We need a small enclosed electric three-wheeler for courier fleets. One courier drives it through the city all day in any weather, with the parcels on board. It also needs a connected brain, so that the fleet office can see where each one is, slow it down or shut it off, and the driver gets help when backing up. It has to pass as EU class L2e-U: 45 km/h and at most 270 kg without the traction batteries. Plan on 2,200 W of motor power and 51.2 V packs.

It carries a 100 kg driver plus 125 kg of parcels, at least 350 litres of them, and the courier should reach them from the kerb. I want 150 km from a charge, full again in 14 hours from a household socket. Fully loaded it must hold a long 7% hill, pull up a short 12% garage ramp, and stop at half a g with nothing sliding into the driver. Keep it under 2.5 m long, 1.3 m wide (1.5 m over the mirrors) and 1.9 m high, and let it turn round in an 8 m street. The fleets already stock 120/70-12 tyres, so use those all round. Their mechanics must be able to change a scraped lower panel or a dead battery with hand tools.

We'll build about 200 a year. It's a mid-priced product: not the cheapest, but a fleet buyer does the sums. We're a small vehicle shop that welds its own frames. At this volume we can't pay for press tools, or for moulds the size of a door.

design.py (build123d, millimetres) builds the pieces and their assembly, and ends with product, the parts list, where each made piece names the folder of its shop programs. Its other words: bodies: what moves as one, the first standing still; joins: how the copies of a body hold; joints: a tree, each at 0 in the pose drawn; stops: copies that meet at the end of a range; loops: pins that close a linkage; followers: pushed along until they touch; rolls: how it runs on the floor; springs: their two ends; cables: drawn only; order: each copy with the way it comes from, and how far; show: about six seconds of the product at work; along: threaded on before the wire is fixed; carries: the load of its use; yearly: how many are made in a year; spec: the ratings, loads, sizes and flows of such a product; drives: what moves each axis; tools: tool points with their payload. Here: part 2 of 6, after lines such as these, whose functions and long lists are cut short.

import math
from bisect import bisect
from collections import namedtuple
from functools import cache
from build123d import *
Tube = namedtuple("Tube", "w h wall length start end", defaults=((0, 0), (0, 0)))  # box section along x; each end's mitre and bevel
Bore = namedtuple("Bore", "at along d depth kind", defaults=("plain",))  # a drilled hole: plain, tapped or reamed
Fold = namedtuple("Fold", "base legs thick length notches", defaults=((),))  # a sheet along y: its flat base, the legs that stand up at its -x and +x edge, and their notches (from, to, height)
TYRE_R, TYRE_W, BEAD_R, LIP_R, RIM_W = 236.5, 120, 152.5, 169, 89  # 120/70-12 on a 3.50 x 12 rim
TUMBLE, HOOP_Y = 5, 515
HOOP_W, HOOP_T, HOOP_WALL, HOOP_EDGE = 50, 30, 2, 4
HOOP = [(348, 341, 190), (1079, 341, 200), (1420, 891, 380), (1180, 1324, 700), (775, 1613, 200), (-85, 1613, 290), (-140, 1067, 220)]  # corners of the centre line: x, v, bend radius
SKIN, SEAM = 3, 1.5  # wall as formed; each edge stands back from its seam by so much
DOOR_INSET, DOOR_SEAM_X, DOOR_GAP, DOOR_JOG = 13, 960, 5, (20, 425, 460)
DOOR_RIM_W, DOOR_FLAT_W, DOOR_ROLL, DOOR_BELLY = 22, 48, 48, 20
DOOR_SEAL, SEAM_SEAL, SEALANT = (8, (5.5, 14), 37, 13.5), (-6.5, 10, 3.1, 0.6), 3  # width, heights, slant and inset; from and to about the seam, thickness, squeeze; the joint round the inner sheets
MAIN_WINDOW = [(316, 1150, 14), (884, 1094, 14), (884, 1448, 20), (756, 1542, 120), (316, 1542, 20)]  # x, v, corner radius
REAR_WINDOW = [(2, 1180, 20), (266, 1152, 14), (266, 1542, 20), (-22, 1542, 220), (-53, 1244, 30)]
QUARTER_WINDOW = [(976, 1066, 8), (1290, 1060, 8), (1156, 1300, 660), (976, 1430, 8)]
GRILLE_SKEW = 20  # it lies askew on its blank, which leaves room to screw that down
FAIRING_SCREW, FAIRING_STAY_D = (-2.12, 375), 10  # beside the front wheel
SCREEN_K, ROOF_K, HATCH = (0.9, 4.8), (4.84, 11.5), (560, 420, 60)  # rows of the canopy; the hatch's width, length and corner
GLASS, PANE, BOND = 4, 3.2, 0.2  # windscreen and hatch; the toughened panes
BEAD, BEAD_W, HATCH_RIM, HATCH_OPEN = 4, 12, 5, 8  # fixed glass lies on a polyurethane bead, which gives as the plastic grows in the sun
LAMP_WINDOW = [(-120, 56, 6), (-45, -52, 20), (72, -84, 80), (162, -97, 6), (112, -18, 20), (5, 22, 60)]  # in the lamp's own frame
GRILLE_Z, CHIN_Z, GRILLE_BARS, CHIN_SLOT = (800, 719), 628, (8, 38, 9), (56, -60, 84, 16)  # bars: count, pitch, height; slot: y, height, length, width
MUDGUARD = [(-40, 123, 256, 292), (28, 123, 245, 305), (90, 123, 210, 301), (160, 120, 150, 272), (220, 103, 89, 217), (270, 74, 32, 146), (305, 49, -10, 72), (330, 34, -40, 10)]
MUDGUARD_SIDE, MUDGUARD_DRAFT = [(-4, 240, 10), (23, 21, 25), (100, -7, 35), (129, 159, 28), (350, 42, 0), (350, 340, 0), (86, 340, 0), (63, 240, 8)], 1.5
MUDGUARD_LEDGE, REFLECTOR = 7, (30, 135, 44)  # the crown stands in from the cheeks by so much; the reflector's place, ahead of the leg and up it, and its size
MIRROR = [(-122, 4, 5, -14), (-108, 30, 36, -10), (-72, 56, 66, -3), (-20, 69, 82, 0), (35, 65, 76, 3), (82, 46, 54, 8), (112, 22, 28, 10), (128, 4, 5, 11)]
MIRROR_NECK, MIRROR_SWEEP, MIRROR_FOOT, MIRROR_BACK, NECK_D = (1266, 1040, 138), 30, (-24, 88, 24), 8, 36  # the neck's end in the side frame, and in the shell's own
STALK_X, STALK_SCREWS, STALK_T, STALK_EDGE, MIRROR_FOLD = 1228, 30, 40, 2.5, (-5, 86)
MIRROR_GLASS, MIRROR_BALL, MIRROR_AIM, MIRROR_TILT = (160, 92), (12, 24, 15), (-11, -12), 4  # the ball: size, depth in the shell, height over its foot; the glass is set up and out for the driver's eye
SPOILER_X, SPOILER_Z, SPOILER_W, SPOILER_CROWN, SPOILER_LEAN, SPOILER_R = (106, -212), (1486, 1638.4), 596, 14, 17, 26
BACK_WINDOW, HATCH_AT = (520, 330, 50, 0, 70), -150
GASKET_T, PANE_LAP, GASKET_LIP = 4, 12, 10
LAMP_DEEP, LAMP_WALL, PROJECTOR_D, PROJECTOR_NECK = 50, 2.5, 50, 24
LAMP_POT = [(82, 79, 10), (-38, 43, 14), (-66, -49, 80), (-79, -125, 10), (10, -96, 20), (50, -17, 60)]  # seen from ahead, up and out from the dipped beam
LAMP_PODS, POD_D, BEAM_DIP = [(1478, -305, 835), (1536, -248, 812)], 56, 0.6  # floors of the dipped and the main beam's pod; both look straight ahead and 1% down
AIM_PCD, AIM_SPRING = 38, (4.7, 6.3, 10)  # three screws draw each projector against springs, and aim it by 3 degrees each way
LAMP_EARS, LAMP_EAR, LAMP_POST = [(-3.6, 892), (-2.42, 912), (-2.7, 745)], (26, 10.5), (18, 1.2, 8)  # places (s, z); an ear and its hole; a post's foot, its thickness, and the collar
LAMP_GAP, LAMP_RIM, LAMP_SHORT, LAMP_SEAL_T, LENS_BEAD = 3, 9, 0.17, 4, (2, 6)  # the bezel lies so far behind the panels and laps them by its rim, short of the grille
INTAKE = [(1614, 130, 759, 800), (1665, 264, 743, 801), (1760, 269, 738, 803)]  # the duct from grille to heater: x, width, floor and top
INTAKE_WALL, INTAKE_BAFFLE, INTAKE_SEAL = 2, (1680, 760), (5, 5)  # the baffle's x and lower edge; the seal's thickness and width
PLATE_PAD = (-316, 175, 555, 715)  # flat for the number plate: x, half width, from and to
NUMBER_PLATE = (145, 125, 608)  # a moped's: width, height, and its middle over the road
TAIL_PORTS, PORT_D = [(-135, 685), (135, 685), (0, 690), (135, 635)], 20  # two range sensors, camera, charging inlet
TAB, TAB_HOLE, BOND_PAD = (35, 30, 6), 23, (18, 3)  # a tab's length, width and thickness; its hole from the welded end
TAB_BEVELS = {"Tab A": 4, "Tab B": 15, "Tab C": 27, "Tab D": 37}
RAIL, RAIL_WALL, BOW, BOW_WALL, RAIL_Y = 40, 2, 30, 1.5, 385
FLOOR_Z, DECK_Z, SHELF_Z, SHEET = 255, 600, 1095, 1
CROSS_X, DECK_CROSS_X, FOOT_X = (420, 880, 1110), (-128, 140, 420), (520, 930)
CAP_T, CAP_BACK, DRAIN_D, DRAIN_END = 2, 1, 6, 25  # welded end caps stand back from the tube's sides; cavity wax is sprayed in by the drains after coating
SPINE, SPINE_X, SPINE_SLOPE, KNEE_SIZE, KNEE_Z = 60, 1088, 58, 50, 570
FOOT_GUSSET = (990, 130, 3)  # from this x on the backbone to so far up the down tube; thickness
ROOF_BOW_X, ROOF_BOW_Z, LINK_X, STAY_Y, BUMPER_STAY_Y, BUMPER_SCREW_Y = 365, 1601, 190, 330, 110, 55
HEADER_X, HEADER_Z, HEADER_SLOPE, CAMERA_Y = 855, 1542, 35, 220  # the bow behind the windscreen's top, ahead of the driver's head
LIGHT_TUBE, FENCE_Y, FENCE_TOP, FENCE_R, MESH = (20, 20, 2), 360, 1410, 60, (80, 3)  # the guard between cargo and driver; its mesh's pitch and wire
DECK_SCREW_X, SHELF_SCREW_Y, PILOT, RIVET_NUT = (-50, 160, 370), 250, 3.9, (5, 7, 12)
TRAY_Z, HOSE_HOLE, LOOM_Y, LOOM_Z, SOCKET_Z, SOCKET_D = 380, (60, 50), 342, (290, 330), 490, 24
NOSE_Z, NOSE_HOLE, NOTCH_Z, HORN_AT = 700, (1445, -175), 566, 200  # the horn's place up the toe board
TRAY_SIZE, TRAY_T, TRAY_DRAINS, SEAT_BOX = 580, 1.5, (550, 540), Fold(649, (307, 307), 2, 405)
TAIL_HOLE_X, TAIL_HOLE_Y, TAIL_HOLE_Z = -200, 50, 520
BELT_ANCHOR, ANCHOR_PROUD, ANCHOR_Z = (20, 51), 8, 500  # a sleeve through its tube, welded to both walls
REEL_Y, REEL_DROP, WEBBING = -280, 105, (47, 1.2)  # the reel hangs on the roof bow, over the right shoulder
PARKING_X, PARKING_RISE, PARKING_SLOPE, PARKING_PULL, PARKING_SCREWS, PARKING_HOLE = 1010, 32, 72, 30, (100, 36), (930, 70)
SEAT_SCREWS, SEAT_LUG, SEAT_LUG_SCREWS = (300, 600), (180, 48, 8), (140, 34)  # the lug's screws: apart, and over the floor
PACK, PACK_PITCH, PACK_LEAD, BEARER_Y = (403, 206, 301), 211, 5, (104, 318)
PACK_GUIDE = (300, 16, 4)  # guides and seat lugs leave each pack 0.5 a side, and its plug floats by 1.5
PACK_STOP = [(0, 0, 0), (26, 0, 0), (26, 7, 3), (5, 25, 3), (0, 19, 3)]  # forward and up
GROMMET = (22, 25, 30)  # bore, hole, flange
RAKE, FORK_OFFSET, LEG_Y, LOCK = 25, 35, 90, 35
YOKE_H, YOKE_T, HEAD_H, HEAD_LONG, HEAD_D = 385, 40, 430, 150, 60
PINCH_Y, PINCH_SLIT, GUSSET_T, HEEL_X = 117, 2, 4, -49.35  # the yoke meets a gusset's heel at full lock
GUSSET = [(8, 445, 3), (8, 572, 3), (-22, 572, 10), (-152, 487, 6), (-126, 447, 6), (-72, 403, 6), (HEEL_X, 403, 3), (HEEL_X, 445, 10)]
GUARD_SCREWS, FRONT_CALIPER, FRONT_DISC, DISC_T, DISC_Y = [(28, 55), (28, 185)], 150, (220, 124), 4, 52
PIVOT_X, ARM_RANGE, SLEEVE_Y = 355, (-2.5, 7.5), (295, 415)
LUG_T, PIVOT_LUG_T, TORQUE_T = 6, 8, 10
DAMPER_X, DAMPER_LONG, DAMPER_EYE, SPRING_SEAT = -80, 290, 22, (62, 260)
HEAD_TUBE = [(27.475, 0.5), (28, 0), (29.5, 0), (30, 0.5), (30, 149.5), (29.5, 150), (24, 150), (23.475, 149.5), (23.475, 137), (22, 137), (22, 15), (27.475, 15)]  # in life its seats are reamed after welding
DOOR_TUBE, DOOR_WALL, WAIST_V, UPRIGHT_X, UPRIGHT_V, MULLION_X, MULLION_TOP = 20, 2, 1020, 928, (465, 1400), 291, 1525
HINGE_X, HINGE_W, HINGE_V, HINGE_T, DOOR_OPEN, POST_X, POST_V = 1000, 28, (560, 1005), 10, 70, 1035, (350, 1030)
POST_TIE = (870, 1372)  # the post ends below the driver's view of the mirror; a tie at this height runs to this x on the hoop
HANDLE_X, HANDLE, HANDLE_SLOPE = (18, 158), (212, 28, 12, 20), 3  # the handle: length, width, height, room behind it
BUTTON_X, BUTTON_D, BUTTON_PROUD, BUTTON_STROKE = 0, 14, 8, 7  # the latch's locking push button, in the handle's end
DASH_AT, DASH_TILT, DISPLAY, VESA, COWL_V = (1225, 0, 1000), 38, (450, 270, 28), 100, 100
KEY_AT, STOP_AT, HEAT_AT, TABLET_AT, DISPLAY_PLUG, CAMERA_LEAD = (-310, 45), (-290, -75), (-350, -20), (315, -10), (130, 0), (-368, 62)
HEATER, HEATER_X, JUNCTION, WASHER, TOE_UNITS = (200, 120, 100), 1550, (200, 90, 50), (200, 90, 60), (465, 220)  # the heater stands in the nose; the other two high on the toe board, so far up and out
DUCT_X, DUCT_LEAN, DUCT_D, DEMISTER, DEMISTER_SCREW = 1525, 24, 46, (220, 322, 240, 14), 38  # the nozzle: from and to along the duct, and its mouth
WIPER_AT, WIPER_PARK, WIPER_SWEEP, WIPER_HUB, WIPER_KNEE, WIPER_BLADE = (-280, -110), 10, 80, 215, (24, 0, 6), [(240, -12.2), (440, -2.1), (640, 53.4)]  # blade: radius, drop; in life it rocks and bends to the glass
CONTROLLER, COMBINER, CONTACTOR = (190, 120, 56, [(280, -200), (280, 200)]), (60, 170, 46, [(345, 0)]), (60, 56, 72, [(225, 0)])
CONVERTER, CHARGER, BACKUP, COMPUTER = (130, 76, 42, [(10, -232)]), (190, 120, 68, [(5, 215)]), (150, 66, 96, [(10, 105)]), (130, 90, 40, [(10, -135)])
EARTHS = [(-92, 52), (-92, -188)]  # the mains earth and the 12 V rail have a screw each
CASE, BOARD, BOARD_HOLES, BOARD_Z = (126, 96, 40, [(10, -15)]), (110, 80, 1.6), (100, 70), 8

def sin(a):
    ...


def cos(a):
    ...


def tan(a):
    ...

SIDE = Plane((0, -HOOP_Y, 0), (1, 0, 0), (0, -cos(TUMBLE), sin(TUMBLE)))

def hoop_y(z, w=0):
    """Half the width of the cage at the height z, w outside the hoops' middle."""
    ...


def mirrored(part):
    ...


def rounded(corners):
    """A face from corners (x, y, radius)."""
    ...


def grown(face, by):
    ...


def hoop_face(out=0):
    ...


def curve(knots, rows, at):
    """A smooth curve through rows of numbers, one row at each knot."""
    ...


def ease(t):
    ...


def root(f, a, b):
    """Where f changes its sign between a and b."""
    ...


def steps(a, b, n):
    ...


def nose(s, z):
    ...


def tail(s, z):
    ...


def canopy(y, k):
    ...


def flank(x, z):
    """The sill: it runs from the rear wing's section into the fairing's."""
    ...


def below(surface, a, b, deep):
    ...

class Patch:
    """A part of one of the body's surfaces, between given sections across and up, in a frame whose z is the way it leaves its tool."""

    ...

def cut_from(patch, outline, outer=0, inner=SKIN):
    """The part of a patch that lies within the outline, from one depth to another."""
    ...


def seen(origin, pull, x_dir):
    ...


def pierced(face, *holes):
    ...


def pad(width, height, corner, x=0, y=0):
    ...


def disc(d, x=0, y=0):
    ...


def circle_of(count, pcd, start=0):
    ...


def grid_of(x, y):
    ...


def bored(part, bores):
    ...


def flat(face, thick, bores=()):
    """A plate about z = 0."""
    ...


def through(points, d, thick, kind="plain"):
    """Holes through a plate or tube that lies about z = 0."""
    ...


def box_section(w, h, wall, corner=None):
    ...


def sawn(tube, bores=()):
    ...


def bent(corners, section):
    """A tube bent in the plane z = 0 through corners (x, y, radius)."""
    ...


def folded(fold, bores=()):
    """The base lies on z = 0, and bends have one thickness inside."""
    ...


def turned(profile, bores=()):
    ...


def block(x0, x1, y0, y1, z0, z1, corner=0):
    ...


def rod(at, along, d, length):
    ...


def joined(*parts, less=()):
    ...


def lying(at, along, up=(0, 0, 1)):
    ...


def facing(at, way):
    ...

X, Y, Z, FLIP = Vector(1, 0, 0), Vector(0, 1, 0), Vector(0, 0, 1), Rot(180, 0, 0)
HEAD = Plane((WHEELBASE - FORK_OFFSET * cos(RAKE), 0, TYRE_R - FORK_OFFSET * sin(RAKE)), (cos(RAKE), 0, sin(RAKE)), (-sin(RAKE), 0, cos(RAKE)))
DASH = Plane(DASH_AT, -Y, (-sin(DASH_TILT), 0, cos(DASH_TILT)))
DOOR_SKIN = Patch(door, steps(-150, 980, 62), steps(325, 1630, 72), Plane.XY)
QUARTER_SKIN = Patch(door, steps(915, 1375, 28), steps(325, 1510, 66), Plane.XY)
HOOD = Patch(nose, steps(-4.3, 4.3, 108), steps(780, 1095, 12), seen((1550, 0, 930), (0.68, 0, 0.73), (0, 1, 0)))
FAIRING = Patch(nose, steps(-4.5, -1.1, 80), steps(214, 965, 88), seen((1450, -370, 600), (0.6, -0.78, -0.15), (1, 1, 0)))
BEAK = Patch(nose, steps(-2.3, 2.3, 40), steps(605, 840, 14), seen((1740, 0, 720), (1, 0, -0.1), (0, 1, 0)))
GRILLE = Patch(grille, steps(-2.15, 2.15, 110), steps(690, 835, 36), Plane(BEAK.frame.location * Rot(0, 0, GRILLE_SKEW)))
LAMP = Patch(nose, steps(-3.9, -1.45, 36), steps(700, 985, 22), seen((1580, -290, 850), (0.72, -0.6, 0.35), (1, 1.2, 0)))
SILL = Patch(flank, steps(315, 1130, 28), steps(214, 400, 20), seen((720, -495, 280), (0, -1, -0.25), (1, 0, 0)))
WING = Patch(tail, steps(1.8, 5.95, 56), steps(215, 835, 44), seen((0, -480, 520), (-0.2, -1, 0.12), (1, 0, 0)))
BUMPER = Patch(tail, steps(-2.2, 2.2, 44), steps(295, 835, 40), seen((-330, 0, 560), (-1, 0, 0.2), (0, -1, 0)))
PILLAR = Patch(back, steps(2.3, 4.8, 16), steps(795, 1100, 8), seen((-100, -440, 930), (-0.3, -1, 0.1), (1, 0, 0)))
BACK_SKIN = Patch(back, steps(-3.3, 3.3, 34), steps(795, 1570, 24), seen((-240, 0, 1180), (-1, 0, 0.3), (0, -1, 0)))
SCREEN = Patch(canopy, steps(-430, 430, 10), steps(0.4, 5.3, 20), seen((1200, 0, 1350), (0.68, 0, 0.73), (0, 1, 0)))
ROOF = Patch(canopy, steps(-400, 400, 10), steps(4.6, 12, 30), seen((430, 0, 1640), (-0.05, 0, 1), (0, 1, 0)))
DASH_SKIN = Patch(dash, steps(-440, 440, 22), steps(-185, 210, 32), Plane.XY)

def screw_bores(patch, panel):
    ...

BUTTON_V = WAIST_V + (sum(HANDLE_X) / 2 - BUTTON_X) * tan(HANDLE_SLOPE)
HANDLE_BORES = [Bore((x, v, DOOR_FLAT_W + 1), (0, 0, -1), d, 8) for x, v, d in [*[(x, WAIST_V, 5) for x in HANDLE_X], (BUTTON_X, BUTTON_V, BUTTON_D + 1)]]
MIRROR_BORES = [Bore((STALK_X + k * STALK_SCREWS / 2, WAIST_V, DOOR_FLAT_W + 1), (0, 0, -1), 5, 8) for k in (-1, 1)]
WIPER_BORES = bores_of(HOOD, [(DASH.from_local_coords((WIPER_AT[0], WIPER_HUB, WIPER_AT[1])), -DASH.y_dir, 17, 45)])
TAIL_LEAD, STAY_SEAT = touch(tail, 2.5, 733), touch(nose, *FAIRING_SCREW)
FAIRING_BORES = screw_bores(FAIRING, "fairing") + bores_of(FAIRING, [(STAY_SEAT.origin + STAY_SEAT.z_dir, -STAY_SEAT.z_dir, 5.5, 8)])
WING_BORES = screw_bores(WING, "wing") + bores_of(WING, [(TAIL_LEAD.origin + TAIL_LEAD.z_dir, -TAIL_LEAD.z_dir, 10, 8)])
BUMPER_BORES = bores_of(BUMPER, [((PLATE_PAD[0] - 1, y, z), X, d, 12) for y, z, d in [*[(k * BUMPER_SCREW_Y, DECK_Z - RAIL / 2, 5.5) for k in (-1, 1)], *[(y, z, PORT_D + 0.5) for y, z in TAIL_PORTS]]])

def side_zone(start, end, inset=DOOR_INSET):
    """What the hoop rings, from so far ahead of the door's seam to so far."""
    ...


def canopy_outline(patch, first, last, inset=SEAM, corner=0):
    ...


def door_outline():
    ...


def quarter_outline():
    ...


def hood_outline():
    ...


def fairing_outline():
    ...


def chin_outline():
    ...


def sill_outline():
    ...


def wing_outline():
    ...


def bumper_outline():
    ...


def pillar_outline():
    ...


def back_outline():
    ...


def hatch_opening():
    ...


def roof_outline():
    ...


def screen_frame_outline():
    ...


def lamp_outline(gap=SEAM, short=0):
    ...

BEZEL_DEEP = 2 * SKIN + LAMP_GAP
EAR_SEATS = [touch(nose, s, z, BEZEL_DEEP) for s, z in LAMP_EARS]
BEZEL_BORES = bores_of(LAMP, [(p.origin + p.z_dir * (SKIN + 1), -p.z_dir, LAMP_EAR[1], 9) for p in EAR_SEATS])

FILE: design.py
def bezel_outline():
    with BuildSketch() as s:
        add(lamp_outline(-LAMP_RIM, LAMP_SHORT))
        for seat in EAR_SEATS:
            centre = LAMP.frame.to_local_coords(seat.origin)
            ear = disc(LAMP_EAR[0], centre.X, centre.Y)
            roots = [p for edge in s.edges() for p in edge.find_intersection_points(ear.edge())]
            add(ear)
            fillet([s.vertices().sort_by_distance(p)[0] for p in roots], 7)
        add(rounded(LAMP_WINDOW), mode=Mode.SUBTRACT)
    return s.sketch.face()


def grille_outline():
    """Its rim lies behind bonnet and chin, and a slot lets air in between each two bars."""
    count, pitch, _ = GRILLE_BARS
    face = rounded([(-171, 18, 4), (-140, -4, 10), (0, -14, 200), (140, -4, 10), (171, 18, 4), (171, 102, 4), (0, 94, 200), (-171, 102, 4)])
    return pierced(face, *[pad(13, 40, 6, pitch * k, 41 + 2 * abs(k)) for k in range(1 - count // 2, count // 2)]).rotate(Axis.Z, -GRILLE_SKEW)


@cache
def make_door_skin_right():
    return bored(cut_from(DOOR_SKIN, door_outline()), HANDLE_BORES)


def make_door_skin_left():
    return mirrored(make_door_skin_right())


@cache
def make_quarter_panel_right():
    return bored(cut_from(QUARTER_SKIN, quarter_outline()), MIRROR_BORES)


def make_quarter_panel_left():
    return mirrored(make_quarter_panel_right())


def make_bonnet():
    return bored(cut_from(HOOD, hood_outline()), WIPER_BORES)


@cache
def make_fairing_right():
    return bored(cut_from(FAIRING, fairing_outline()), FAIRING_BORES)


def make_fairing_left():
    return mirrored(make_fairing_right())


def make_chin():
    return cut_from(BEAK, chin_outline())


@cache
def make_sill_right():
    return bored(cut_from(SILL, sill_outline()), screw_bores(SILL, "sill"))


def make_sill_left():
    return mirrored(make_sill_right())


@cache
def make_rear_wing_right():
    return bored(cut_from(WING, wing_outline()), WING_BORES)


def make_rear_wing_left():
    return mirrored(make_rear_wing_right())


def make_rear_bumper():
    return bored(cut_from(BUMPER, bumper_outline()), BUMPER_BORES)


@cache
def make_rear_pillar_right():
    return cut_from(PILLAR, pillar_outline())


def make_rear_pillar_left():
    return mirrored(make_rear_pillar_right())


def make_back_panel():
    return cut_from(BACK_SKIN, back_outline())


def make_roof():
    return cut_from(ROOF, roof_outline())


def make_windscreen_frame():
    return cut_from(SCREEN, screen_frame_outline(), GLASS + BEAD, GLASS + BEAD + SKIN)


def make_screen_bead():
    outer, inner = canopy_outline(SCREEN, SCREEN_K[0] + 0.05, SCREEN_K[1] - 0.04, inset=8), canopy_outline(SCREEN, SCREEN_K[0] + 0.2, SCREEN_K[1] - 0.19, inset=22 + BEAD_W, corner=12)
    return cut_from(SCREEN, pierced(outer, inner), GLASS, GLASS + BEAD)


def make_windscreen():
    return cut_from(SCREEN, canopy_outline(SCREEN, *SCREEN_K), 0, GLASS)


def make_rear_window():
    return cut_from(BACK_SKIN, grown(pad(*BACK_WINDOW), BEAD_W + 2), SKIN + BEAD, SKIN + BEAD + PANE)


def make_rear_bead():
    return cut_from(BACK_SKIN, pierced(grown(pad(*BACK_WINDOW), BEAD_W + 1), grown(pad(*BACK_WINDOW), 1)), SKIN, SKIN + BEAD)


def make_hatch_frame():
    return cut_from(ROOF, pierced(pad(*HATCH, 0, HATCH_AT), hatch_opening()), -HATCH_RIM, -BOND)


def make_roof_glass():
    """The hatch's lid, with the handle of its stay."""
    lid = -HATCH_RIM - BOND
    return joined(cut_from(ROOF, pad(*HATCH, 0, HATCH_AT), lid - GLASS, lid), cut_from(ROOF, pad(90, 24, 8, 0, HATCH_AT + HATCH[1] / 2 - 48), lid - GLASS / 2, 16))


def quarter_pane_outline():
    """It stops short of the seam's seal."""
    with BuildSketch() as s:
        add(grown(rounded(QUARTER_WINDOW), PANE_LAP - 2))
        split(bisect_by=Plane.YZ.offset(DOOR_SEAM_X + SEAM_SEAL[1] + 0.5))
    return s.sketch.face()


@cache
def make_quarter_bead_right():
    return cut_from(QUARTER_SKIN, pierced(quarter_pane_outline(), rounded(QUARTER_WINDOW)), SKIN, SKIN + BEAD)


def make_quarter_bead_left():
    return mirrored(make_quarter_bead_right())


@cache
def make_quarter_pane_right():
    return cut_from(QUARTER_SKIN, quarter_pane_outline(), SKIN + BEAD, SKIN + BEAD + PANE)


def make_quarter_pane_left():
    return mirrored(make_quarter_pane_right())


def make_door_pane():
    return flat(grown(rounded(MAIN_WINDOW), PANE_LAP), PANE)


def make_door_light():
    return flat(grown(rounded(REAR_WINDOW), PANE_LAP), PANE)


def make_pane_gasket():
    return flat(pierced(grown(rounded(MAIN_WINDOW), PANE_LAP), grown(rounded(MAIN_WINDOW), -GASKET_LIP)), GASKET_T)


def make_light_gasket():
    return flat(pierced(grown(rounded(REAR_WINDOW), PANE_LAP), grown(rounded(REAR_WINDOW), -GASKET_LIP)), GASKET_T)


@cache
def make_door_seal_right():
    """A wedge that follows the door's rolled rim, which squeezes it by a good quarter."""
    width, (low, high), slant, inset = DOOR_SEAL
    with BuildPart() as p:
        with BuildSketch():
            add(hoop_face(-inset))
        extrude(amount=low, dir=Z)
        extrude(p.faces().sort_by(Axis.Z)[-1], amount=high - low, taper=slant)
        with BuildSketch():
            add(hoop_face(-inset - width))
        extrude(amount=high, dir=Z, mode=Mode.SUBTRACT)
    return p.part


def make_door_seal_left():
    return mirrored(make_door_seal_right())


@cache
def make_seam_seal_right():
    """Stuck behind the quarter panel's edge; the door's edge shuts on it."""
    start, end, thick, squeeze = SEAM_SEAL
    return cut_from(QUARTER_SKIN, side_zone(start, end, HOOP_W / 2 + 1), SKIN - squeeze, SKIN - squeeze + thick)


def make_seam_seal_left():
    return mirrored(make_seam_seal_right())


def dashboard_outline():
    half = hoop_y(1060, -HOOP_T / 2) - 3
    return rounded([(-half, -112, 20), (-262, -112, 14), (-245, -140, 14), (245, -140, 14), (262, -112, 14), (half, -112, 20), (half, 114, 10), (230, 186, 500), (-230, 186, 500), (-half, 114, 10)])


DASH_BORES = [Bore((u, v, 1 - DISPLAY[2]), (0, 0, -1), d, 8) for u, v, d in [*[(u, v, 5) for u, v in grid_of(VESA, VESA)], (*KEY_AT, PORT_D + 0.5), (*STOP_AT, PORT_D + 0.5), (*HEAT_AT, PORT_D + 0.5), (*DISPLAY_PLUG, 16), (*TABLET_AT, 12), (*CAMERA_LEAD, 10)]]


def make_dashboard():
    return bored(cut_from(DASH_SKIN, dashboard_outline()), DASH_BORES)


# ---------------------------------------------------------------- Lamps, grille, mirrors and trim

@cache
def make_lamp_lens_right():
    return cut_from(LAMP, lamp_outline())


def make_lamp_lens_left():
    return mirrored(make_lamp_lens_right())


@cache
def make_lamp_bezel_right():
    """The bright ring behind the lens. Three ears on its rim screw the sealed lamp behind bonnet and fairing."""
    return bored(cut_from(LAMP, bezel_outline(), BEZEL_DEEP - SKIN, BEZEL_DEEP), BEZEL_BORES)


def make_lamp_bezel_left():
    return mirrored(make_lamp_bezel_right())


@cache
def make_lens_bead_right():
    return cut_from(LAMP, pierced(*[lamp_outline(gap, LAMP_SHORT) for gap in LENS_BEAD]), SKIN, SKIN + LAMP_GAP)


def make_lens_bead_left():
    return mirrored(make_lens_bead_right())


@cache
def make_lamp_seal_right():
    """On the bezel's rim; the panels squeeze it by a quarter."""
    return cut_from(LAMP, pierced(*[lamp_outline(-gap, LAMP_SHORT) for gap in (LAMP_RIM - 2, SEAM)]), SKIN + LAMP_GAP - LAMP_SEAL_T, SKIN + LAMP_GAP)


def make_lamp_seal_left():
    return mirrored(make_lamp_seal_right())


def make_lamp_post():
    """Its foot is bonded behind a panel, and its collar passes through the lamp's ear."""
    (foot, thick, collar), high = LAMP_POST, SKIN + LAMP_GAP - BOND / 2
    return turned([(2.5, 0), (collar / 2 - 0.5, 0), (collar / 2, 1.5), (collar / 2, high - thick), (foot / 2, high - thick), (foot / 2, high - 0.3), (2.5, high)])


def make_projector_boot():
    """It seals the neck in the housing, and gives as the beam is aimed."""
    neck, hole = PROJECTOR_NECK / 2, PROJECTOR_NECK / 2 + 1.5
    return turned([(neck - 0.2, -LAMP_WALL - 1), (hole + 0.8, -LAMP_WALL - 1), (hole + 0.8, -LAMP_WALL), (hole, -LAMP_WALL), (hole, 0), (hole + 0.5, 0), (hole - 0.5, 1.5), (neck - 0.2, 1.5)])


PODS = [Plane(floor, (sin(BEAM_DIP), 0, cos(BEAM_DIP)), (cos(BEAM_DIP), 0, -sin(BEAM_DIP))).location for floor in LAMP_PODS]
POD_SEATS, LAMP_ASKEW = [PODS[0].inverse() * p for p in PODS], PODS[0].inverse() * LAMP.frame.location
AIM_SCREWS = circle_of(3, AIM_PCD)


def lamp_pot(wall):
    """A pot with a slanting floor, and a pod for each projector. z runs along the beams, the way it leaves its mould."""
    with BuildPart() as p:
        with BuildSketch(Plane.XY.offset(240)):
            add(grown(rounded(LAMP_POT), -wall))
        extrude(amount=256 - wall, dir=-Z, taper=1)
        split(bisect_by=Plane(LAMP_ASKEW).offset(wall - LAMP_DEEP))
        add([cone_along(seat.position + Z * (wall - LAMP_WALL), Z, POD_D + 2 * (LAMP_WALL - wall), 110, -1) for seat in POD_SEATS])
    return p.part


def before_lamp():
    return Solid.extrude(LAMP_ASKEW * LAMP.face(BEZEL_DEEP + BOND / 2), Z * 500)


@cache
def make_lamp_housing_right():
    holes = [rod((x, y, 1), -Z, d, LAMP_WALL + 2) for x, y, d in [(0, 0, PROJECTOR_NECK + 3), *[(x, y, 4.5) for x, y in AIM_SCREWS]]]
    return joined(lamp_pot(0), less=[lamp_pot(LAMP_WALL), *[seat * hole for seat in POD_SEATS for hole in holes], before_lamp()])


def make_lamp_housing_left():
    return mirrored(make_lamp_housing_right())


def make_projector():
    with BuildPart() as p:
        with BuildSketch(Plane.XZ):
            with BuildLine():
                Polyline((PROJECTOR_D / 2 - 3, 26), (PROJECTOR_D / 2, 26), (PROJECTOR_D / 2, 0), (PROJECTOR_NECK / 2, 0), (PROJECTOR_NECK / 2, -18), (0, -18), (0, 36))
                TangentArc((0, 36), (PROJECTOR_D / 2 - 3, 26), tangent=(1, 0))
            make_face()
        revolve(axis=Axis.Z)
    return bored(p.part, [Bore((x, y, 0), Z, 4, 10) for x, y in AIM_SCREWS])


def make_grille():
    return cut_from(GRILLE, grille_outline(), SKIN + BOND, 2 * SKIN + BOND)


def intake_section(row, out=0):
    x, width, floor, top = row
    return Plane.YZ.offset(x) * pad(width + 2 * out, top - floor + 2 * out, 6 + out, 0, (floor + top) / 2)


def intake_room():
    """Its slanting sides stand in further, which keeps the wall even."""
    (x, width, floor, top), knee, mouth = INTAKE
    rows = [(x + INTAKE_WALL, width + INTAKE_WALL, floor, top), (knee[0] + INTAKE_WALL / 2, *knee[1:]), mouth]
    outlet = extrude(intake_section(INTAKE[0], -INTAKE_SEAL[1]), 2 * INTAKE_WALL, X, taper=-3, mode=Mode.PRIVATE)
    return joined(Solid.make_loft([intake_section(row, -INTAKE_WALL).outer_wire() for row in rows], ruled=True), outlet)


def before_intake():
    return Solid.extrude(GRILLE.frame.location * GRILLE.face(2 * SKIN + 2.5 * BOND), X * 100)


def make_intake_duct():
    """It takes all of the grille's air to the heater's flap. Rain strikes the baffle, and runs down the floor and out by the middle slot."""
    return joined(Solid.make_loft([intake_section(row).outer_wire() for row in INTAKE], ruled=True), less=[intake_room(), before_intake()])


def make_intake_baffle():
    """Drawn across and up. It is pushed into the duct's taper, and bonded."""
    x, edge = INTAKE_BAFFLE
    _, width, _, top = curve([row[0] for row in INTAKE[1:]], INTAKE[1:], x)
    half, top, corner = width / 2 - INTAKE_WALL - BOND / 2, top - INTAKE_WALL - BOND / 2, 6 - INTAKE_WALL
    return flat(rounded([(-half, edge, 0), (half, edge, 0), (half, top, corner), (-half, top, corner)]), INTAKE_WALL)


def make_intake_seal():
    _, width, floor, top = INTAKE[0]
    return flat(pierced(*[pad(width - 2 * k, top - floor - 2 * k, 6 - k, 0, (floor + top) / 2) for k in (0, INTAKE_SEAL[1])]), INTAKE_SEAL[0])


@cache
def make_tail_lamp_right():
    return cut_from(WING, WING.outline([[(2.12, 700)], [(2.85, 700)], [(2.85, 766)], [(2.12, 766)]], gap=0), -20, -BOND)


def make_tail_lamp_left():
    return mirrored(make_tail_lamp_right())


def spoiler_body(wall):
    (front, rear), (low, top), half = SPOILER_X, SPOILER_Z, SPOILER_W / 2 - wall
    shoulder = top - SPOILER_CROWN - wall
    with BuildPart() as p:
        with BuildSketch(Plane.YZ.offset(front)) as section:
            with BuildLine():
                Polyline((-half, shoulder), (-half, low + wall), (half, low + wall), (half, shoulder))
                ThreePointArc((half, shoulder), (0, top - wall), (-half, shoulder))
            make_face()
            fillet(section.vertices(), SPOILER_R + 6 - wall)
        extrude(amount=front - rear + 10, dir=-X, taper=0.8)
        tail_face = Plane((rear, 0, low), z_dir=(cos(SPOILER_LEAN), 0, -sin(SPOILER_LEAN))).offset(wall)
        split(bisect_by=tail_face)
        fillet(p.faces().filter_by(tail_face).edges(), SPOILER_R - 6 - wall)
    return p.part


def under_spoiler():
    """The roof, and what clears the back panel below it."""
    seat = lambda y, k: below(canopy, y, k, -BOND - 5 * ease((k - 11.1) / 0.5))
    return Solid.extrude(Patch(seat, steps(-330, 330, 10), steps(9.2, 12.6, 24), Plane.XY).face(0), Z * -300)


def make_spoiler():
    """A hollow cap over the seam between roof and back panel."""
    return joined(spoiler_body(0), less=[spoiler_body(SKIN), under_spoiler()])


def mudguard(s, x):
    """An elliptic crown on two drafted walls, with a ledge between them that fades toward the tip."""
    half, shoulder, crown = curve([r[0] for r in MUDGUARD], [r[1:] for r in MUDGUARD], x)
    arc, down, rise = 90 * min(abs(s), 1), max(abs(s) - 1, 0), crown - shoulder
    h = shoulder + rise * cos(arc) - down * (1 - down) * rise * math.pi / 2 - down * down * (shoulder + 150)
    ledge = MUDGUARD_LEDGE * ease((0.95 - abs(s)) / 0.25) * ease((250 - x) / 120)
    return x, -math.copysign((half - ledge) * sin(arc), s) * (1 - h * tan(MUDGUARD_DRAFT) / MUDGUARD[0][1]), h


def guard_half(h):
    return MUDGUARD[0][1] - h * tan(MUDGUARD_DRAFT)


GUARD_SKIN = Patch(mudguard, steps(-2, 2, 64), steps(MUDGUARD[0][0], MUDGUARD[-1][0], 24), Plane.XY)
GUARD_BORES = [Bore((FORK_OFFSET + x, k * (guard_half(h) + 1), h), (0, -k, 0), 7, 8) for x, h in GUARD_SCREWS for k in (-1, 1)]


def guard_side():
    with BuildPart() as p:
        with BuildSketch(Plane.XZ):
            add(rounded(MUDGUARD_SIDE))
        extrude(amount=200, both=True)
    return p.part


def make_mudguard(bores=True):
    with BuildPart() as p:
        add(guard_side())
        add(GUARD_SKIN.slab(0, SKIN), mode=Mode.INTERSECT)
    return bored(p.part, GUARD_BORES * bores)


def mirror_body(wall):
    """x runs outward along the mirror, y down, z forward from its open back."""
    with BuildPart() as p:
        for x in steps(MIRROR[0][0], MIRROR[-1][0], 16):
            high, deep, rise = curve([r[0] for r in MIRROR], [r[1:] for r in MIRROR], x)
            with BuildSketch(Plane.YZ.offset(x * (1 - wall / MIRROR[-1][0]))):
                with Locations((-rise, -MIRROR_BACK)):
                    Ellipse(high * (1 - wall / MIRROR[3][1]), deep * (1 - wall / MIRROR[3][2]))
        loft()
    return p.part


def cone_along(at, along, d, length, draft=1):
    """It narrows from its foot."""
    with BuildPart() as p:
        with Locations(facing(at, along)):
            Cone(d / 2, d / 2 - length * tan(draft), length, align=(Align.CENTER, Align.CENTER, Align.MIN))
    return p.part


ADJUSTER_Z = sum(MIRROR_BALL[1:])


@cache
def make_mirror_shell_right():
    """The neck holds the pivot screw's boss, and a tube inside carries the glass's adjuster."""
    neck = joined(cone_along(MIRROR_FOOT, -Y, NECK_D, 40, -0.7), less=[cone_along(MIRROR_FOOT, -Y, NECK_D - 4.4, 40, 0.7)])
    boss = joined(cone_along(MIRROR_FOOT, -Y, 9, 40, -0.7), less=[cone_along(MIRROR_FOOT, -Y, 4.1, 40, 0.6)])
    carrier = joined(cone_along((0, 0, ADJUSTER_Z), Z, 36, 50, -0.6), less=[cone_along((0, 0, ADJUSTER_Z), Z, 32, 50, 0.6)])
    with BuildPart() as p:
        add([mirror_body(0), neck, boss])
        add(joined(mirror_body(SKIN), less=[carrier]), mode=Mode.SUBTRACT)
        split(bisect_by=Plane.XY)
    return p.part


def make_mirror_shell_left():
    return mirrored(make_mirror_shell_right())


def make_mirror_adjuster():
    """Drawn about its ball."""
    ball, _, foot = MIRROR_BALL
    with BuildPart() as p:
        Sphere(ball / 2)
        add(turned([(0, 0), (3, 0), (3, foot - 3), (18, foot - 3), (18, foot), (15.8, foot), (15.5, foot + 5), (0, foot + 5)]))
    return p.part


def make_mirror_glass():
    """On a backing plate, whose socket grips the ball."""
    with BuildPart() as p:
        with BuildSketch(Plane.XY.offset(-12)):
            Ellipse(MIRROR_GLASS[0] / 2, MIRROR_GLASS[1] / 2)
        extrude(amount=3)
        add(rod((0, 0, -10), Z, 20, 13))
        Sphere(MIRROR_BALL[0] / 2 + 0.03, mode=Mode.SUBTRACT)
    return p.part


STALK_EYE = (MIRROR_NECK[0] - STALK_X, MIRROR_NECK[2] - DOOR_FLAT_W)
STALK_BORES = [Bore((k * STALK_SCREWS / 2, 0, 0), (0, 1, 0), 3.4, 18) for k in (-1, 1)]


def stalk_outline():
    """Seen from below: x forward, y out from the quarter panel."""
    x, y = STALK_EYE
    return rounded([(-30, 0, 3), (34, 0, 3), (34, 16, 8), (26, 32, 11), (x + 24, y + 8, 14), (x - 8, y + 24, 14), (-8, 32, 11), (-30, 20, 10)])


def make_mirror_stalk():
    with BuildPart() as p:
        add(flat(stalk_outline(), STALK_T))
        chamfer([e for f in p.faces().filter_by(Plane.XY) for e in f.edges()], STALK_EDGE)
    return bored(p.part, through([STALK_EYE], 5.2, STALK_T) + STALK_BORES)


def handle_bar(wall):
    length, width, high, room = HANDLE
    with BuildPart() as p:
        with BuildSketch(Plane.XY.offset(room)):
            RectangleRounded(length - 2 * wall, width - 2 * wall, 10 - wall, rotation=-HANDLE_SLOPE)
        extrude(amount=high - wall, taper=2)
        fillet(p.edges().group_by(Axis.Z)[-1], 5 - wall)
    return p.part


@cache
def make_door_handle_right():
    half, top = (HANDLE_X[1] - HANDLE_X[0]) / 2, sum(HANDLE[2:]) - 2.5
    posts = [joined(cone_along((k * half, 0, 0), Z, 8.4, top + 0.5, -0.7), less=[cone_along((k * half, 0, 0), Z, 3.7, top, 0.55)]) for k in (-1, 1)]
    button = cone_along((BUTTON_X - sum(HANDLE_X) / 2, BUTTON_V - WAIST_V, top - 3), Z, BUTTON_D + 0.6, 7, -1)
    return joined(joined(handle_bar(0), less=[handle_bar(2.5), button]), *posts)


def make_door_handle_left():
    return mirrored(make_door_handle_right())


def make_reflector():
    r = REFLECTOR[2] / 2
    return turned([(2.5, 0), (r, 0), (r, 2), (r - 2, 3), (2.5, 3)])


def make_number_plate():
    width, height, middle = NUMBER_PLATE
    return flat(pierced(pad(width, height, 8), *[disc(5.5, k * BUMPER_SCREW_Y, DECK_Z - RAIL / 2 - middle) for k in (-1, 1)]), SHEET)


def make_hatch_cap():
    return turned([(0, 0), (11, 0), (11, 4), (7, 8), (0, 9)])


# ---------------------------------------------------------------- Chassis: steel tube and plate, welded in a jig

def spanning(size, wall, z, turn=0):
    """A tube from hoop to hoop at the height z, turned about its own length."""
    mitre, bevel = (math.degrees(math.atan(tan(TUMBLE) * k)) for k in (sin(turn), -cos(turn)))
    return Tube(size, size, wall, 2 * hoop_y(z, -HOOP_T / 2), (-mitre, -bevel), (mitre, bevel))

def spans(x, z, turn=0):
    return lying((x, 0, z), Y, (-sin(turn), 0, cos(turn)))


def pilots(places, size, y=0, d=PILOT):
    """Holes for tapping screws or rivet nuts in a tube's top wall."""
    return [Bore((x, y, size / 2), (0, 0, -1), d, 6) for x in places]


def drains(tube):
    """A hole in the bottom wall near each end."""
    return [Bore((k * (tube.length / 2 - DRAIN_END), 0, -tube.h / 2), (0, 0, 1), DRAIN_D, 7) for k in (-1, 1)]


def on_spine(along, up, y=0):
    return SPINE_FOOT + SPINE_WAY * along + SPINE_UP * up + Y * y


FRAME_Z, DECK_RAIL_Z, SHELF_BOW_Z = FLOOR_Z - RAIL / 2, DECK_Z - RAIL / 2, SHELF_Z - BOW / 2
SPINE_WAY, SPINE_UP = Vector(cos(SPINE_SLOPE), 0, sin(SPINE_SLOPE)), Vector(-sin(SPINE_SLOPE), 0, cos(SPINE_SLOPE))
SPINE_FOOT = Vector(SPINE_X, 0, FLOOR_Z)
KNEE = SPINE_FOOT + SPINE_UP * (SPINE + KNEE_SIZE) / 2 + SPINE_WAY * ((KNEE_Z - FLOOR_Z - SPINE_UP.Z * (SPINE + KNEE_SIZE) / 2) / SPINE_WAY.Z)
DASH_UNDER = -DISPLAY[2] - SKIN - BOND / 2
COWL = DASH.from_local_coords((0, COWL_V, DASH_UNDER - BOW / 2))
BUMPER_BAR_X = PLATE_PAD[0] + SKIN + BOND + BOW / 2
DECK_X = (DECK_CROSS_X[0] + DECK_CROSS_X[2]) / 2

PIVOT_CROSS = Tube(RAIL, RAIL, RAIL_WALL, 860)
SIDE_RAIL = Tube(RAIL, RAIL, RAIL_WALL, CROSS_X[2] - CROSS_X[0])
CROSS_MEMBER = Tube(RAIL, RAIL, RAIL_WALL, 2 * RAIL_Y - RAIL)
BACKBONE = Tube(SPINE, RAIL, RAIL_WALL, CROSS_X[2] - CROSS_X[1] - RAIL)
PACK_BEARER = Tube(BOW, BOW, BOW_WALL, CROSS_X[1] - CROSS_X[0] - RAIL)
DOWN_TUBE = Tube(SPINE, SPINE, 3, ((HEAD.origin - SPINE_FOOT).dot(HEAD.x_dir) - HEAD_D / 2) / cos(SPINE_SLOPE - RAKE), (0, SPINE_SLOPE - 90), (0, SPINE_SLOPE - RAKE))
RISER = Tube(RAIL, RAIL, RAIL_WALL, DECK_Z - RAIL - FLOOR_Z)
DECK_RAIL = Tube(RAIL, RAIL, RAIL_WALL, DECK_CROSS_X[2] - DECK_CROSS_X[0] + RAIL)
DECK_LINK = Tube(RAIL, RAIL, RAIL_WALL, hoop_y(DECK_RAIL_Z, -HOOP_T / 2) - RAIL_Y - RAIL / 2, end=(0, -TUMBLE))
STAY = Tube(BOW, BOW, BOW_WALL, SHELF_Z - BOW - DECK_Z)
SHELF_BEARER, SEAT_RAIL = Tube(*LIGHT_TUBE, 2 * FENCE_Y - LIGHT_TUBE[0]), Tube(*LIGHT_TUBE, 2 * PACK_PITCH + 60)
FENCE_PATH = [(-FENCE_Y, DECK_Z, 0), (-FENCE_Y, FENCE_TOP, FENCE_R), (FENCE_Y, FENCE_TOP, FENCE_R), (FENCE_Y, DECK_Z, 0)]
BUMPER_STAY = Tube(BOW, BOW, BOW_WALL, DECK_CROSS_X[0] - RAIL / 2 - BUMPER_BAR_X - BOW / 2)
BUMPER_BAR = Tube(BOW, BOW, BOW_WALL, 2 * BUMPER_STAY_Y + BOW + 10)
KNEE_TUBE, COWL_TUBE = spanning(KNEE_SIZE, 3, KNEE_Z, SPINE_SLOPE), spanning(BOW, BOW_WALL, COWL.Z, DASH_TILT)
ROOF_BOW, BACK_BOW, HEADER_BOW = spanning(RAIL, RAIL_WALL, ROOF_BOW_Z), spanning(BOW, BOW_WALL, SHELF_BOW_Z), spanning(BOW, BOW_WALL, HEADER_Z, -HEADER_SLOPE)
HINGE_POST, HINGE_TIE = Tube(BOW, BOW, BOW_WALL, POST_V[1] - POST_V[0]), Tube(BOW, BOW, BOW_WALL, POST_TIE[1] - POST_X - BOW / 2)
HOOP_PATH = [(714, HOOP[0][1], 0), *HOOP[1:], HOOP[0], (713.5, HOOP[0][1], 0)]  # the ends are butt-welded under the door

TOE_X = SPINE_X + (SPINE + SHEET) / 2 / sin(SPINE_SLOPE)
PARKING_HOLES = [(PARKING_X - 25 + x, y) for x, y in grid_of(*PARKING_SCREWS)]
BACKBONE_BORES = [b for x, y in PARKING_HOLES for b in pilots([x - sum(CROSS_X[1:]) / 2], RAIL, y)]
BACKBONE_BORES += [Bore((BACKBONE.length / 2 - 15, 0, -RAIL / 2), (0, 0, 1), DRAIN_D, RAIL + 6)]  # it drains the down tube's foot
PIVOT_CROSS_BORES, SIDE_RAIL_BORES = [Bore((0, 0, -RAIL / 2), (0, 0, 1), PILOT, 6), *drains(PIVOT_CROSS)], drains(SIDE_RAIL)
RISER_BORES = [Bore((ANCHOR_Z - FLOOR_Z - RISER.length / 2, 0, RAIL / 2), (0, 0, -1), BELT_ANCHOR[0], RAIL + 8)]
ROOF_BOW_BORES = [Bore((REEL_Y, RAIL / 2, 0), (0, -1, 0), BELT_ANCHOR[0], RAIL + 8)]
DOWN_TUBE_BORES = [Bore((HORN_AT + (TOE_X - SPINE_X) * cos(SPINE_SLOPE) - DOWN_TUBE.length / 2, 0, -SPINE / 2), (0, 0, 1), RIVET_NUT[1], 6)]
DECK_RAIL_BORES = pilots([x - DECK_X for x in DECK_SCREW_X], RAIL) + drains(DECK_RAIL)[:1]
SHELF_BORES, BEARER_BORES = (pilots((-SHELF_SCREW_Y, SHELF_SCREW_Y), size) for size in (BOW, SHELF_BEARER.h))
BUMPER_BAR_BORES = pilots((-BUMPER_SCREW_Y, BUMPER_SCREW_Y), BOW)
HEATER_EARS = [k * (HEATER[0] / 2 + 9) for k in (-1, 1)]
TOE_EARS = [y + k * (size[0] / 2 + 9) for y, size in ((-TOE_UNITS[1], JUNCTION), (TOE_UNITS[1], WASHER)) for k in (-1, 1)]
WIPER_PLATE_SCREWS = [(x, DASH_UNDER - BOW / 2 - WIPER_AT[1]) for x in (-28, 28)]
COWL_BORES = [Bore((x - WIPER_AT[0], BOW / 2, 0), (0, -1, 0), RIVET_NUT[1], 6) for x, _ in WIPER_PLATE_SCREWS] + [Bore((k * DEMISTER_SCREW, 0, -BOW / 2), (0, 0, 1), PILOT, 6) for k in (-1, 1)]


def make_side_hoop():
    return bent(HOOP_PATH, box_section(HOOP_W, HOOP_T, HOOP_WALL, HOOP_EDGE))


def make_pivot_cross():
    return sawn(PIVOT_CROSS, PIVOT_CROSS_BORES)


def make_side_rail():
    return sawn(SIDE_RAIL, SIDE_RAIL_BORES)


def make_cross_member():
    return sawn(CROSS_MEMBER)


def make_backbone():
    return sawn(BACKBONE, BACKBONE_BORES)


def make_pack_bearer():
    return sawn(PACK_BEARER)


def make_down_tube():
    return sawn(DOWN_TUBE, DOWN_TUBE_BORES)


def make_riser():
    return sawn(RISER, RISER_BORES)


def make_deck_rail():
    return sawn(DECK_RAIL, DECK_RAIL_BORES)


def make_deck_link():
    return sawn(DECK_LINK)


def make_stay():
    return sawn(STAY)


def make_shelf_bearer():
    return sawn(SHELF_BEARER, BEARER_BORES)


def make_cargo_guard():
    return bent(FENCE_PATH, box_section(*LIGHT_TUBE))


def make_guard_mesh():
    """Its crossed wires are drawn square and in one plane"""
    pitch, wire = MESH
    columns, rows, top = 2 * FENCE_Y // pitch, (FENCE_TOP - DECK_Z) // pitch, FENCE_TOP + wire / 2
    outline = rounded(whole([(top, FENCE_Y + wire / 2, FENCE_R), (top - rows * pitch - wire, FENCE_Y + wire / 2, 0)])).rotate(Axis.Z, 90)
    with BuildSketch() as openings:
        with Locations((0, FENCE_TOP - rows * pitch / 2)):
            with GridLocations(pitch, pitch, columns, rows):
                Rectangle(pitch - wire, pitch - wire)
        add(grown(outline, 1 - wire), mode=Mode.INTERSECT)
    return flat(pierced(outline, *openings.faces()), wire)


def make_bumper_stay():
    return sawn(BUMPER_STAY)


def make_bumper_bar():
    return sawn(BUMPER_BAR, BUMPER_BAR_BORES)


def make_knee_tube():
    return sawn(KNEE_TUBE)


def make_cowl_tube():
    return sawn(COWL_TUBE, COWL_BORES)


def make_roof_bow():
    return sawn(ROOF_BOW, ROOF_BOW_BORES)


def make_header_bow():
    return sawn(HEADER_BOW)


def make_back_bow():
    return sawn(BACK_BOW, SHELF_BORES)


def make_hinge_post():
    return sawn(HINGE_POST)


def make_hinge_tie():
    return sawn(HINGE_TIE)


def end_cap(tube):
    return flat(pad(tube.w - 2 * CAP_BACK, tube.h - 2 * CAP_BACK, 2 * tube.wall - CAP_BACK), CAP_T)


def make_rail_cap():
    return end_cap(SIDE_RAIL)


def make_post_cap():
    return end_cap(HINGE_POST)


def make_foot_gusset():
    """Drawn forward and up. It laps the sides of down tube and backbone, and steps over the cross member."""
    (rear, up, thick), step, low, half = FOOT_GUSSET, CROSS_X[2] - RAIL / 2, FLOOR_Z - RAIL + 5, SPINE / 2 - 6
    top = [(p.X, p.Z, 8) for p in (on_spine(up + 30, -half), on_spine(up, half))]
    return flat(rounded([(rear, low, 5), (step, low, 0), (step, FLOOR_Z, 0), (SPINE_X + half / sin(SPINE_SLOPE), FLOOR_Z, 0), *top, (rear, FLOOR_Z + 6, 5)]), thick)


STAY_FRAME = seen(STAY_SEAT.origin - STAY_SEAT.z_dir * (SKIN + 0.08), -STAY_SEAT.z_dir, -SPINE_UP)
STAY_MITRE = STAY_FRAME.z_dir.get_angle(SPINE_UP)
STAY_LONG = (on_spine(0, -SPINE / 2 - SHEET) - STAY_FRAME.origin).dot(SPINE_UP) / cos(STAY_MITRE)
STAY_BORES = [Bore((0, 0, 0), (0, 0, 1), 5, 10, "tapped")]


def make_fairing_stay():
    """From the toe board to the fairing's front edge."""
    with BuildPart() as p:
        add(rod((0, 0, 0), Z, FAIRING_STAY_D, STAY_LONG + FAIRING_STAY_D))
        split(bisect_by=Plane((0, 0, STAY_LONG), z_dir=(tan(STAY_MITRE), 0, -1)))
    return bored(p.part, STAY_BORES)


def make_head_tube():
    return turned(HEAD_TUBE)


def make_head_gusset():
    return flat(rounded(GUSSET), GUSSET_T)


def make_hoop_foot():
    """Drawn outward and up; it stands against the side rail and cradles the hoop."""
    hoop = lambda v, w: (-(p := SIDE.from_local_coords((0, HOOP[0][1] + v, w))).Y, p.Z, 0)
    rail, low = RAIL_Y + RAIL / 2, FLOOR_Z - RAIL + 4
    return flat(rounded([(rail, low, 0), (rail + 28, low, 10), hoop(-HOOP_W / 2, -2), hoop(-HOOP_W / 2, -HOOP_T / 2), hoop(12, -HOOP_T / 2), (rail, FLOOR_Z + 20, 10)]), LUG_T)


def make_pivot_lug():
    reach = CROSS_X[0] - RAIL / 2 - PIVOT_X
    return flat(pierced(rounded([(-22, -20, 16), (reach, -20, 0), (reach, 17, 0), (0, 20, 30), (-22, 20, 16)]), disc(12.3)), PIVOT_LUG_T)


def make_damper_lug():
    top = DECK_Z - 6 - TYRE_R - DAMPER_LONG
    return flat(pierced(rounded([(-17, -17, 15), (17, -17, 15), (24, top, 3), (-24, top, 3)]), disc(10.3)), LUG_T)


TAB_BORES = through([(TAB_HOLE, 0)], 5, TAB[2], "tapped")


def panel_tab(kind):
    """Sawn from flat bar, at the angle at which its panel meets the hoop."""
    length, width, thick = TAB
    shift = thick / 2 * tan(TAB_BEVELS[kind])
    with BuildPart() as p:
        with BuildSketch(Plane.XZ):
            Polygon((-shift, -thick / 2), (length, -thick / 2), (length, thick / 2), (shift, thick / 2), align=None)
        extrude(amount=width / 2, both=True)
    return bored(p.part, TAB_BORES)


def make_tab_a():
    return panel_tab("Tab A")


def make_tab_b():
    return panel_tab("Tab B")


def make_tab_c():
    return panel_tab("Tab C")


def make_tab_d():
    return panel_tab("Tab D")


def make_bonding_pad():
    half = BOND_PAD[0] / 2
    return block(-half, half, -half, half, 0, BOND_PAD[1])


# The sheets that shut the cabin off from the road. Sealant fills the joints round them, the slots in the floor and the seams between fixed panels; it is not drawn

FLOOR_TOP, ARM_IN, ARM_OUT, TAIL_FLOOR_Z = FLOOR_Z + SHEET, RAIL_Y - RAIL / 2, RAIL_Y + RAIL / 2, DECK_RAIL_Z + BOW / 2
DIAGONAL = Vector(HOOP[-1][0] - HOOP[0][0], 0, (HOOP[-1][1] - HOOP[0][1]) * cos(TUMBLE)).normalized()


def on_diagonal(z):
    """x on the line of the hoop's rear diagonal, at the height z."""
    return HOOP[0][0] + (z - HOOP[0][1] * cos(TUMBLE)) * DIAGONAL.X / DIAGONAL.Z


def lining(surface, a, z):
    """How far a sheet reaches behind a panel's right side: x, and half the width."""
    x, y, _ = below(surface, a, z, SKIN + SEALANT)
    return x, -y


def lining_at(surface, x, z, a, b):
    return root(lambda s: lining(surface, s, z)[0] - x, a, b)


def whole(half):
    """The corners of a symmetric outline from those of its left half."""
    return [(x, -y, r) for x, y, r in half] + half[::-1]


def make_floor():
    """Seat lugs, pack guides and pack stops stand in its slots, on the tubes below."""
    rear, front, half = CROSS_X[0] + RAIL / 2, SPINE_X + SPINE / 2 / sin(SPINE_SLOPE) + 0.4, SPINE / 2 - 0.5
    notch, ear, wide = SPINE_X - SPINE / 2 / sin(SPINE_SLOPE) - 4, on_diagonal(FLOOR_TOP) - 2, half + FOOT_GUSSET[2] + 1
    edge = lambda x, r=0: (x, lining(flank, x, FLOOR_TOP)[1], r)
    slots = [p for x in FOOT_X for p in (edge(x - 4), (x - 4, ARM_OUT - 1, 0), (x + 4, ARM_OUT - 1, 0), edge(x + 4))]
    gusset = [(front, wide, 0), (FOOT_GUSSET[0] - 1, wide, 0), (FOOT_GUSSET[0] - 1, half, 0), (notch, half, 0)]
    side = [(rear, ARM_OUT, 0), (ear, ARM_OUT, 0), edge(ear), *slots, edge(1020), edge(1100), (front, edge(1100)[1] - 8, 0), *gusset]
    outlets, cables = [disc(10, 1000, y) for y in (-300, 300)], [disc(GROMMET[1], PARKING_HOLE[0], k * PARKING_HOLE[1]) for k in (-1, 1)]
    seats = [pad(length + 2, thick + 2, 1, SEAT_X, k * y) for (length, _, thick), y in ((SEAT_LUG, SEAT_LUG_Y), (PACK_GUIDE, PACK_PITCH / 2)) for k in (-1, 1)]
    seats += [pad(PACK_STOP[1][0] + 2, LUG_T + 2, 1, PACK_STOP_X + PACK_STOP[1][0] / 2, y) for y in PACK_Y]
    return flat(pierced(rounded(whole(side)), *[disc(5.5, *p) for p in PARKING_HOLES], *outlets, *cables, *seats), SHEET)


def make_toe_board():
    """x runs up the down tube; the notch takes the head's gussets."""
    up, half = lambda z: (z - FLOOR_Z) / sin(SPINE_SLOPE), SPINE / 2 + GUSSET_T + 0.3
    edge = [(up(z), lining(nose, lining_at(nose, TOE_X + up(z) * cos(SPINE_SLOPE), z, -2.5, -4.9), z)[1], 0) for z in steps(FLOOR_Z + 0.4, NOSE_Z - SHEET / 2 * cos(SPINE_SLOPE), 24)]
    return flat(pierced(rounded(whole([*edge, (edge[-1][0], half, 0), (up(NOTCH_Z), half, 3)])), disc(GROMMET[1], *HOSE_HOLE), disc(RIVET_NUT[1] + 1, HORN_AT), *[disc(5.4, TOE_UNITS[0], y) for y in TOE_EARS]), SHEET)


def make_nose_plate():
    rear, clear = TOE_X + (NOSE_Z - FLOOR_Z) / tan(SPINE_SLOPE) - 2, 37
    head_front = HEAD.origin.X - (NOSE_Z - HEAD.origin.Z) * tan(RAKE) + HEAD_D / 2 / cos(RAKE)
    outlets = [disc(DRAIN_D, 1660, y) for y in (-150, 150)]
    edge = [(*lining(nose, s, NOSE_Z), 0) for s in steps(lining_at(nose, rear, NOSE_Z, -2.5, -4.9), -0.1, 16)]
    return flat(pierced(rounded(whole(edge)), disc(2 * clear, head_front - clear), disc(GROMMET[1], *NOSE_HOLE), *outlets, *[disc(5.4, HEATER_X, y) for y in HEATER_EARS]), SHEET)


def make_tail_floor():
    """It lies round the cargo deck's frame, on the bumper's stays."""
    rear, front, inner = DECK_CROSS_X[0] - RAIL / 2, LINK_X - RAIL / 2, hoop_y(TAIL_FLOOR_Z + SHEET, -HOOP_T / 2) - 0.1
    behind_hoop = on_diagonal(TAIL_FLOOR_Z + SHEET) - HOOP_W / 2 / DIAGONAL.Z - 2
    edge = [(*lining(tail, s, TAIL_FLOOR_Z), 0) for s in steps(0.1, lining_at(tail, behind_hoop, TAIL_FLOOR_Z, 3, 6), 30)]
    half = [*edge, (behind_hoop, inner, 0), (front, inner, 0), (front, ARM_OUT, 0), (rear - CAP_T - 0.5, ARM_OUT, 0), (rear - CAP_T - 0.5, ARM_IN, 0), (rear, ARM_IN, 0)]
    return flat(pierced(rounded(whole(half)), *[disc(GROMMET[1], TAIL_HOLE_X, y) for y in TAIL_HOLES]), SHEET)


def make_wheelhouse_wall():
    """Drawn forward and up; it laps riser and deck rail."""
    top, link, riser = DECK_Z - RAIL - 0.5, LINK_X + RAIL / 2 + 1, CROSS_X[0] + RAIL / 2 - 4
    return flat(rounded([(on_diagonal(FLOOR_TOP) - 2, FLOOR_TOP, 0), (riser, FLOOR_TOP, 0), (riser, DECK_RAIL_Z, 4), (link, DECK_RAIL_Z, 4), (link, top, 0), (on_diagonal(top) - 2, top, 0)]), SHEET)


def make_wheelhouse_front():
    """Drawn up the hoop's diagonal, and outward."""
    up, wall, top, step = lambda z: (z - FLOOR_TOP) / DIAGONAL.Z, ARM_OUT + SHEET, DECK_Z - RAIL - 0.4, HOOP[0][1] - 8
    hoop, sill = lambda z: hoop_y(z, -HOOP_T / 2) - 0.1, lining(flank, on_diagonal(step), step)[1]
    return flat(rounded([(0.5, wall, 0), (up(top), wall, 0), (up(top), hoop(top), 0), (up(step), hoop(step), 0), (up(step), sill, 0), (0.5, sill, 0)]), SHEET)


ANCHOR_BORES = [Bore((0, 0, BELT_ANCHOR[1]), (0, 0, -1), 10, 20, "tapped")]


def make_belt_anchor():
    return bored(rod((0, 0, 0), Z, *BELT_ANCHOR), ANCHOR_BORES)


LOOM_HOLES, TAIL_HOLES = [*[(-LOOM_Y, z) for z in LOOM_Z], (LOOM_Y, LOOM_Z[0])], (-TAIL_HOLE_Y, 0, TAIL_HOLE_Y)
PACK_Y = (-PACK_PITCH, 0, PACK_PITCH)
BULKHEAD_HOLES = [(y, SOCKET_Z, SOCKET_D + 0.5) for y in PACK_Y] + [(y, z, GROMMET[1]) for y, z in LOOM_HOLES] + [(k * RAIL_Y, ANCHOR_Z, BELT_ANCHOR[0] + 6) for k in (-1, 1)]


def make_bulkhead():
    """Drawn across and up."""
    half = ARM_OUT - 4
    return flat(pierced(rounded([(-half, FLOOR_TOP, 0), (half, FLOOR_TOP, 0), (half, DECK_Z - 4, 4), (-half, DECK_Z - 4, 4)]), *[disc(d, y, z) for y, z, d in BULKHEAD_HOLES]), SHEET)


UNITS = (CONTROLLER, COMBINER, CONTACTOR, CONVERTER, CHARGER, BACKUP, COMPUTER, CASE)
UNIT_SCREWS = [(x + k * (length / 2 + 9), y) for length, _, _, places in UNITS for x, y in places for k in (-1, 1)]
TRAY_X, TRAY_NOTCH_Z = CROSS_X[0] + RAIL / 2 - TRAY_SIZE / 2, DECK_Z - RAIL - TRAY_Z
# The tray's sides rise between the cross members to the deck, which is its lid; sealant fills the joint
TRAY = Fold(TRAY_SIZE, (DECK_Z - TRAY_Z - 0.5,) * 2, TRAY_T, TRAY_SIZE, [(x - TRAY_X - RAIL / 2 - 0.5, x - TRAY_X + RAIL / 2 + 0.5, TRAY_NOTCH_Z) for x in DECK_CROSS_X])
TRAY_PORTS = [(x, TRAY_Z + z) for x, z in ((280, 32), (385, 110))]
TRAY_BORES = [Bore((-y, x - TRAY_X, TRAY.thick), (0, 0, -1), 5.4, 6) for x, y in UNIT_SCREWS + EARTHS] + [Bore((k * TRAY.base / 2, x - TRAY_X, z - TRAY_Z), (-k, 0, 0), GROMMET[1], 9) for k in (-1, 1) for x, z in TRAY_PORTS]
TRAY_BORES += [Bore((y, x, TRAY.thick), (0, 0, -1), 5, 6) for x, y in grid_of(*TRAY_DRAINS)]


def make_tray():
    return folded(TRAY, TRAY_BORES)


def make_tray_end():
    return flat(pierced(pad(TRAY.base, TRAY_NOTCH_Z, 3, 0, TRAY_NOTCH_Z / 2), *[disc(GROMMET[1], y, TAIL_HOLE_Z - TRAY_Z) for y in TAIL_HOLES]), SHEET)


SEAT_BOX_BORES = [Bore((y, x, 0), (0, 0, 1), 8.7, 5) for x, y in grid_of(*SEAT_SCREWS)] + [Bore((y, x, SEAT_BOX.legs[0] - SEAT_LUG_SCREWS[1]), (-math.copysign(1, y), 0, 0), 8.5, 5) for x, y in grid_of(SEAT_LUG_SCREWS[0], SEAT_BOX.base)]
SEAT_LUG_BORES = through([(k * SEAT_LUG_SCREWS[0] / 2, SEAT_LUG_SCREWS[1]) for k in (-1, 1)], 8, SEAT_LUG[2], "tapped")
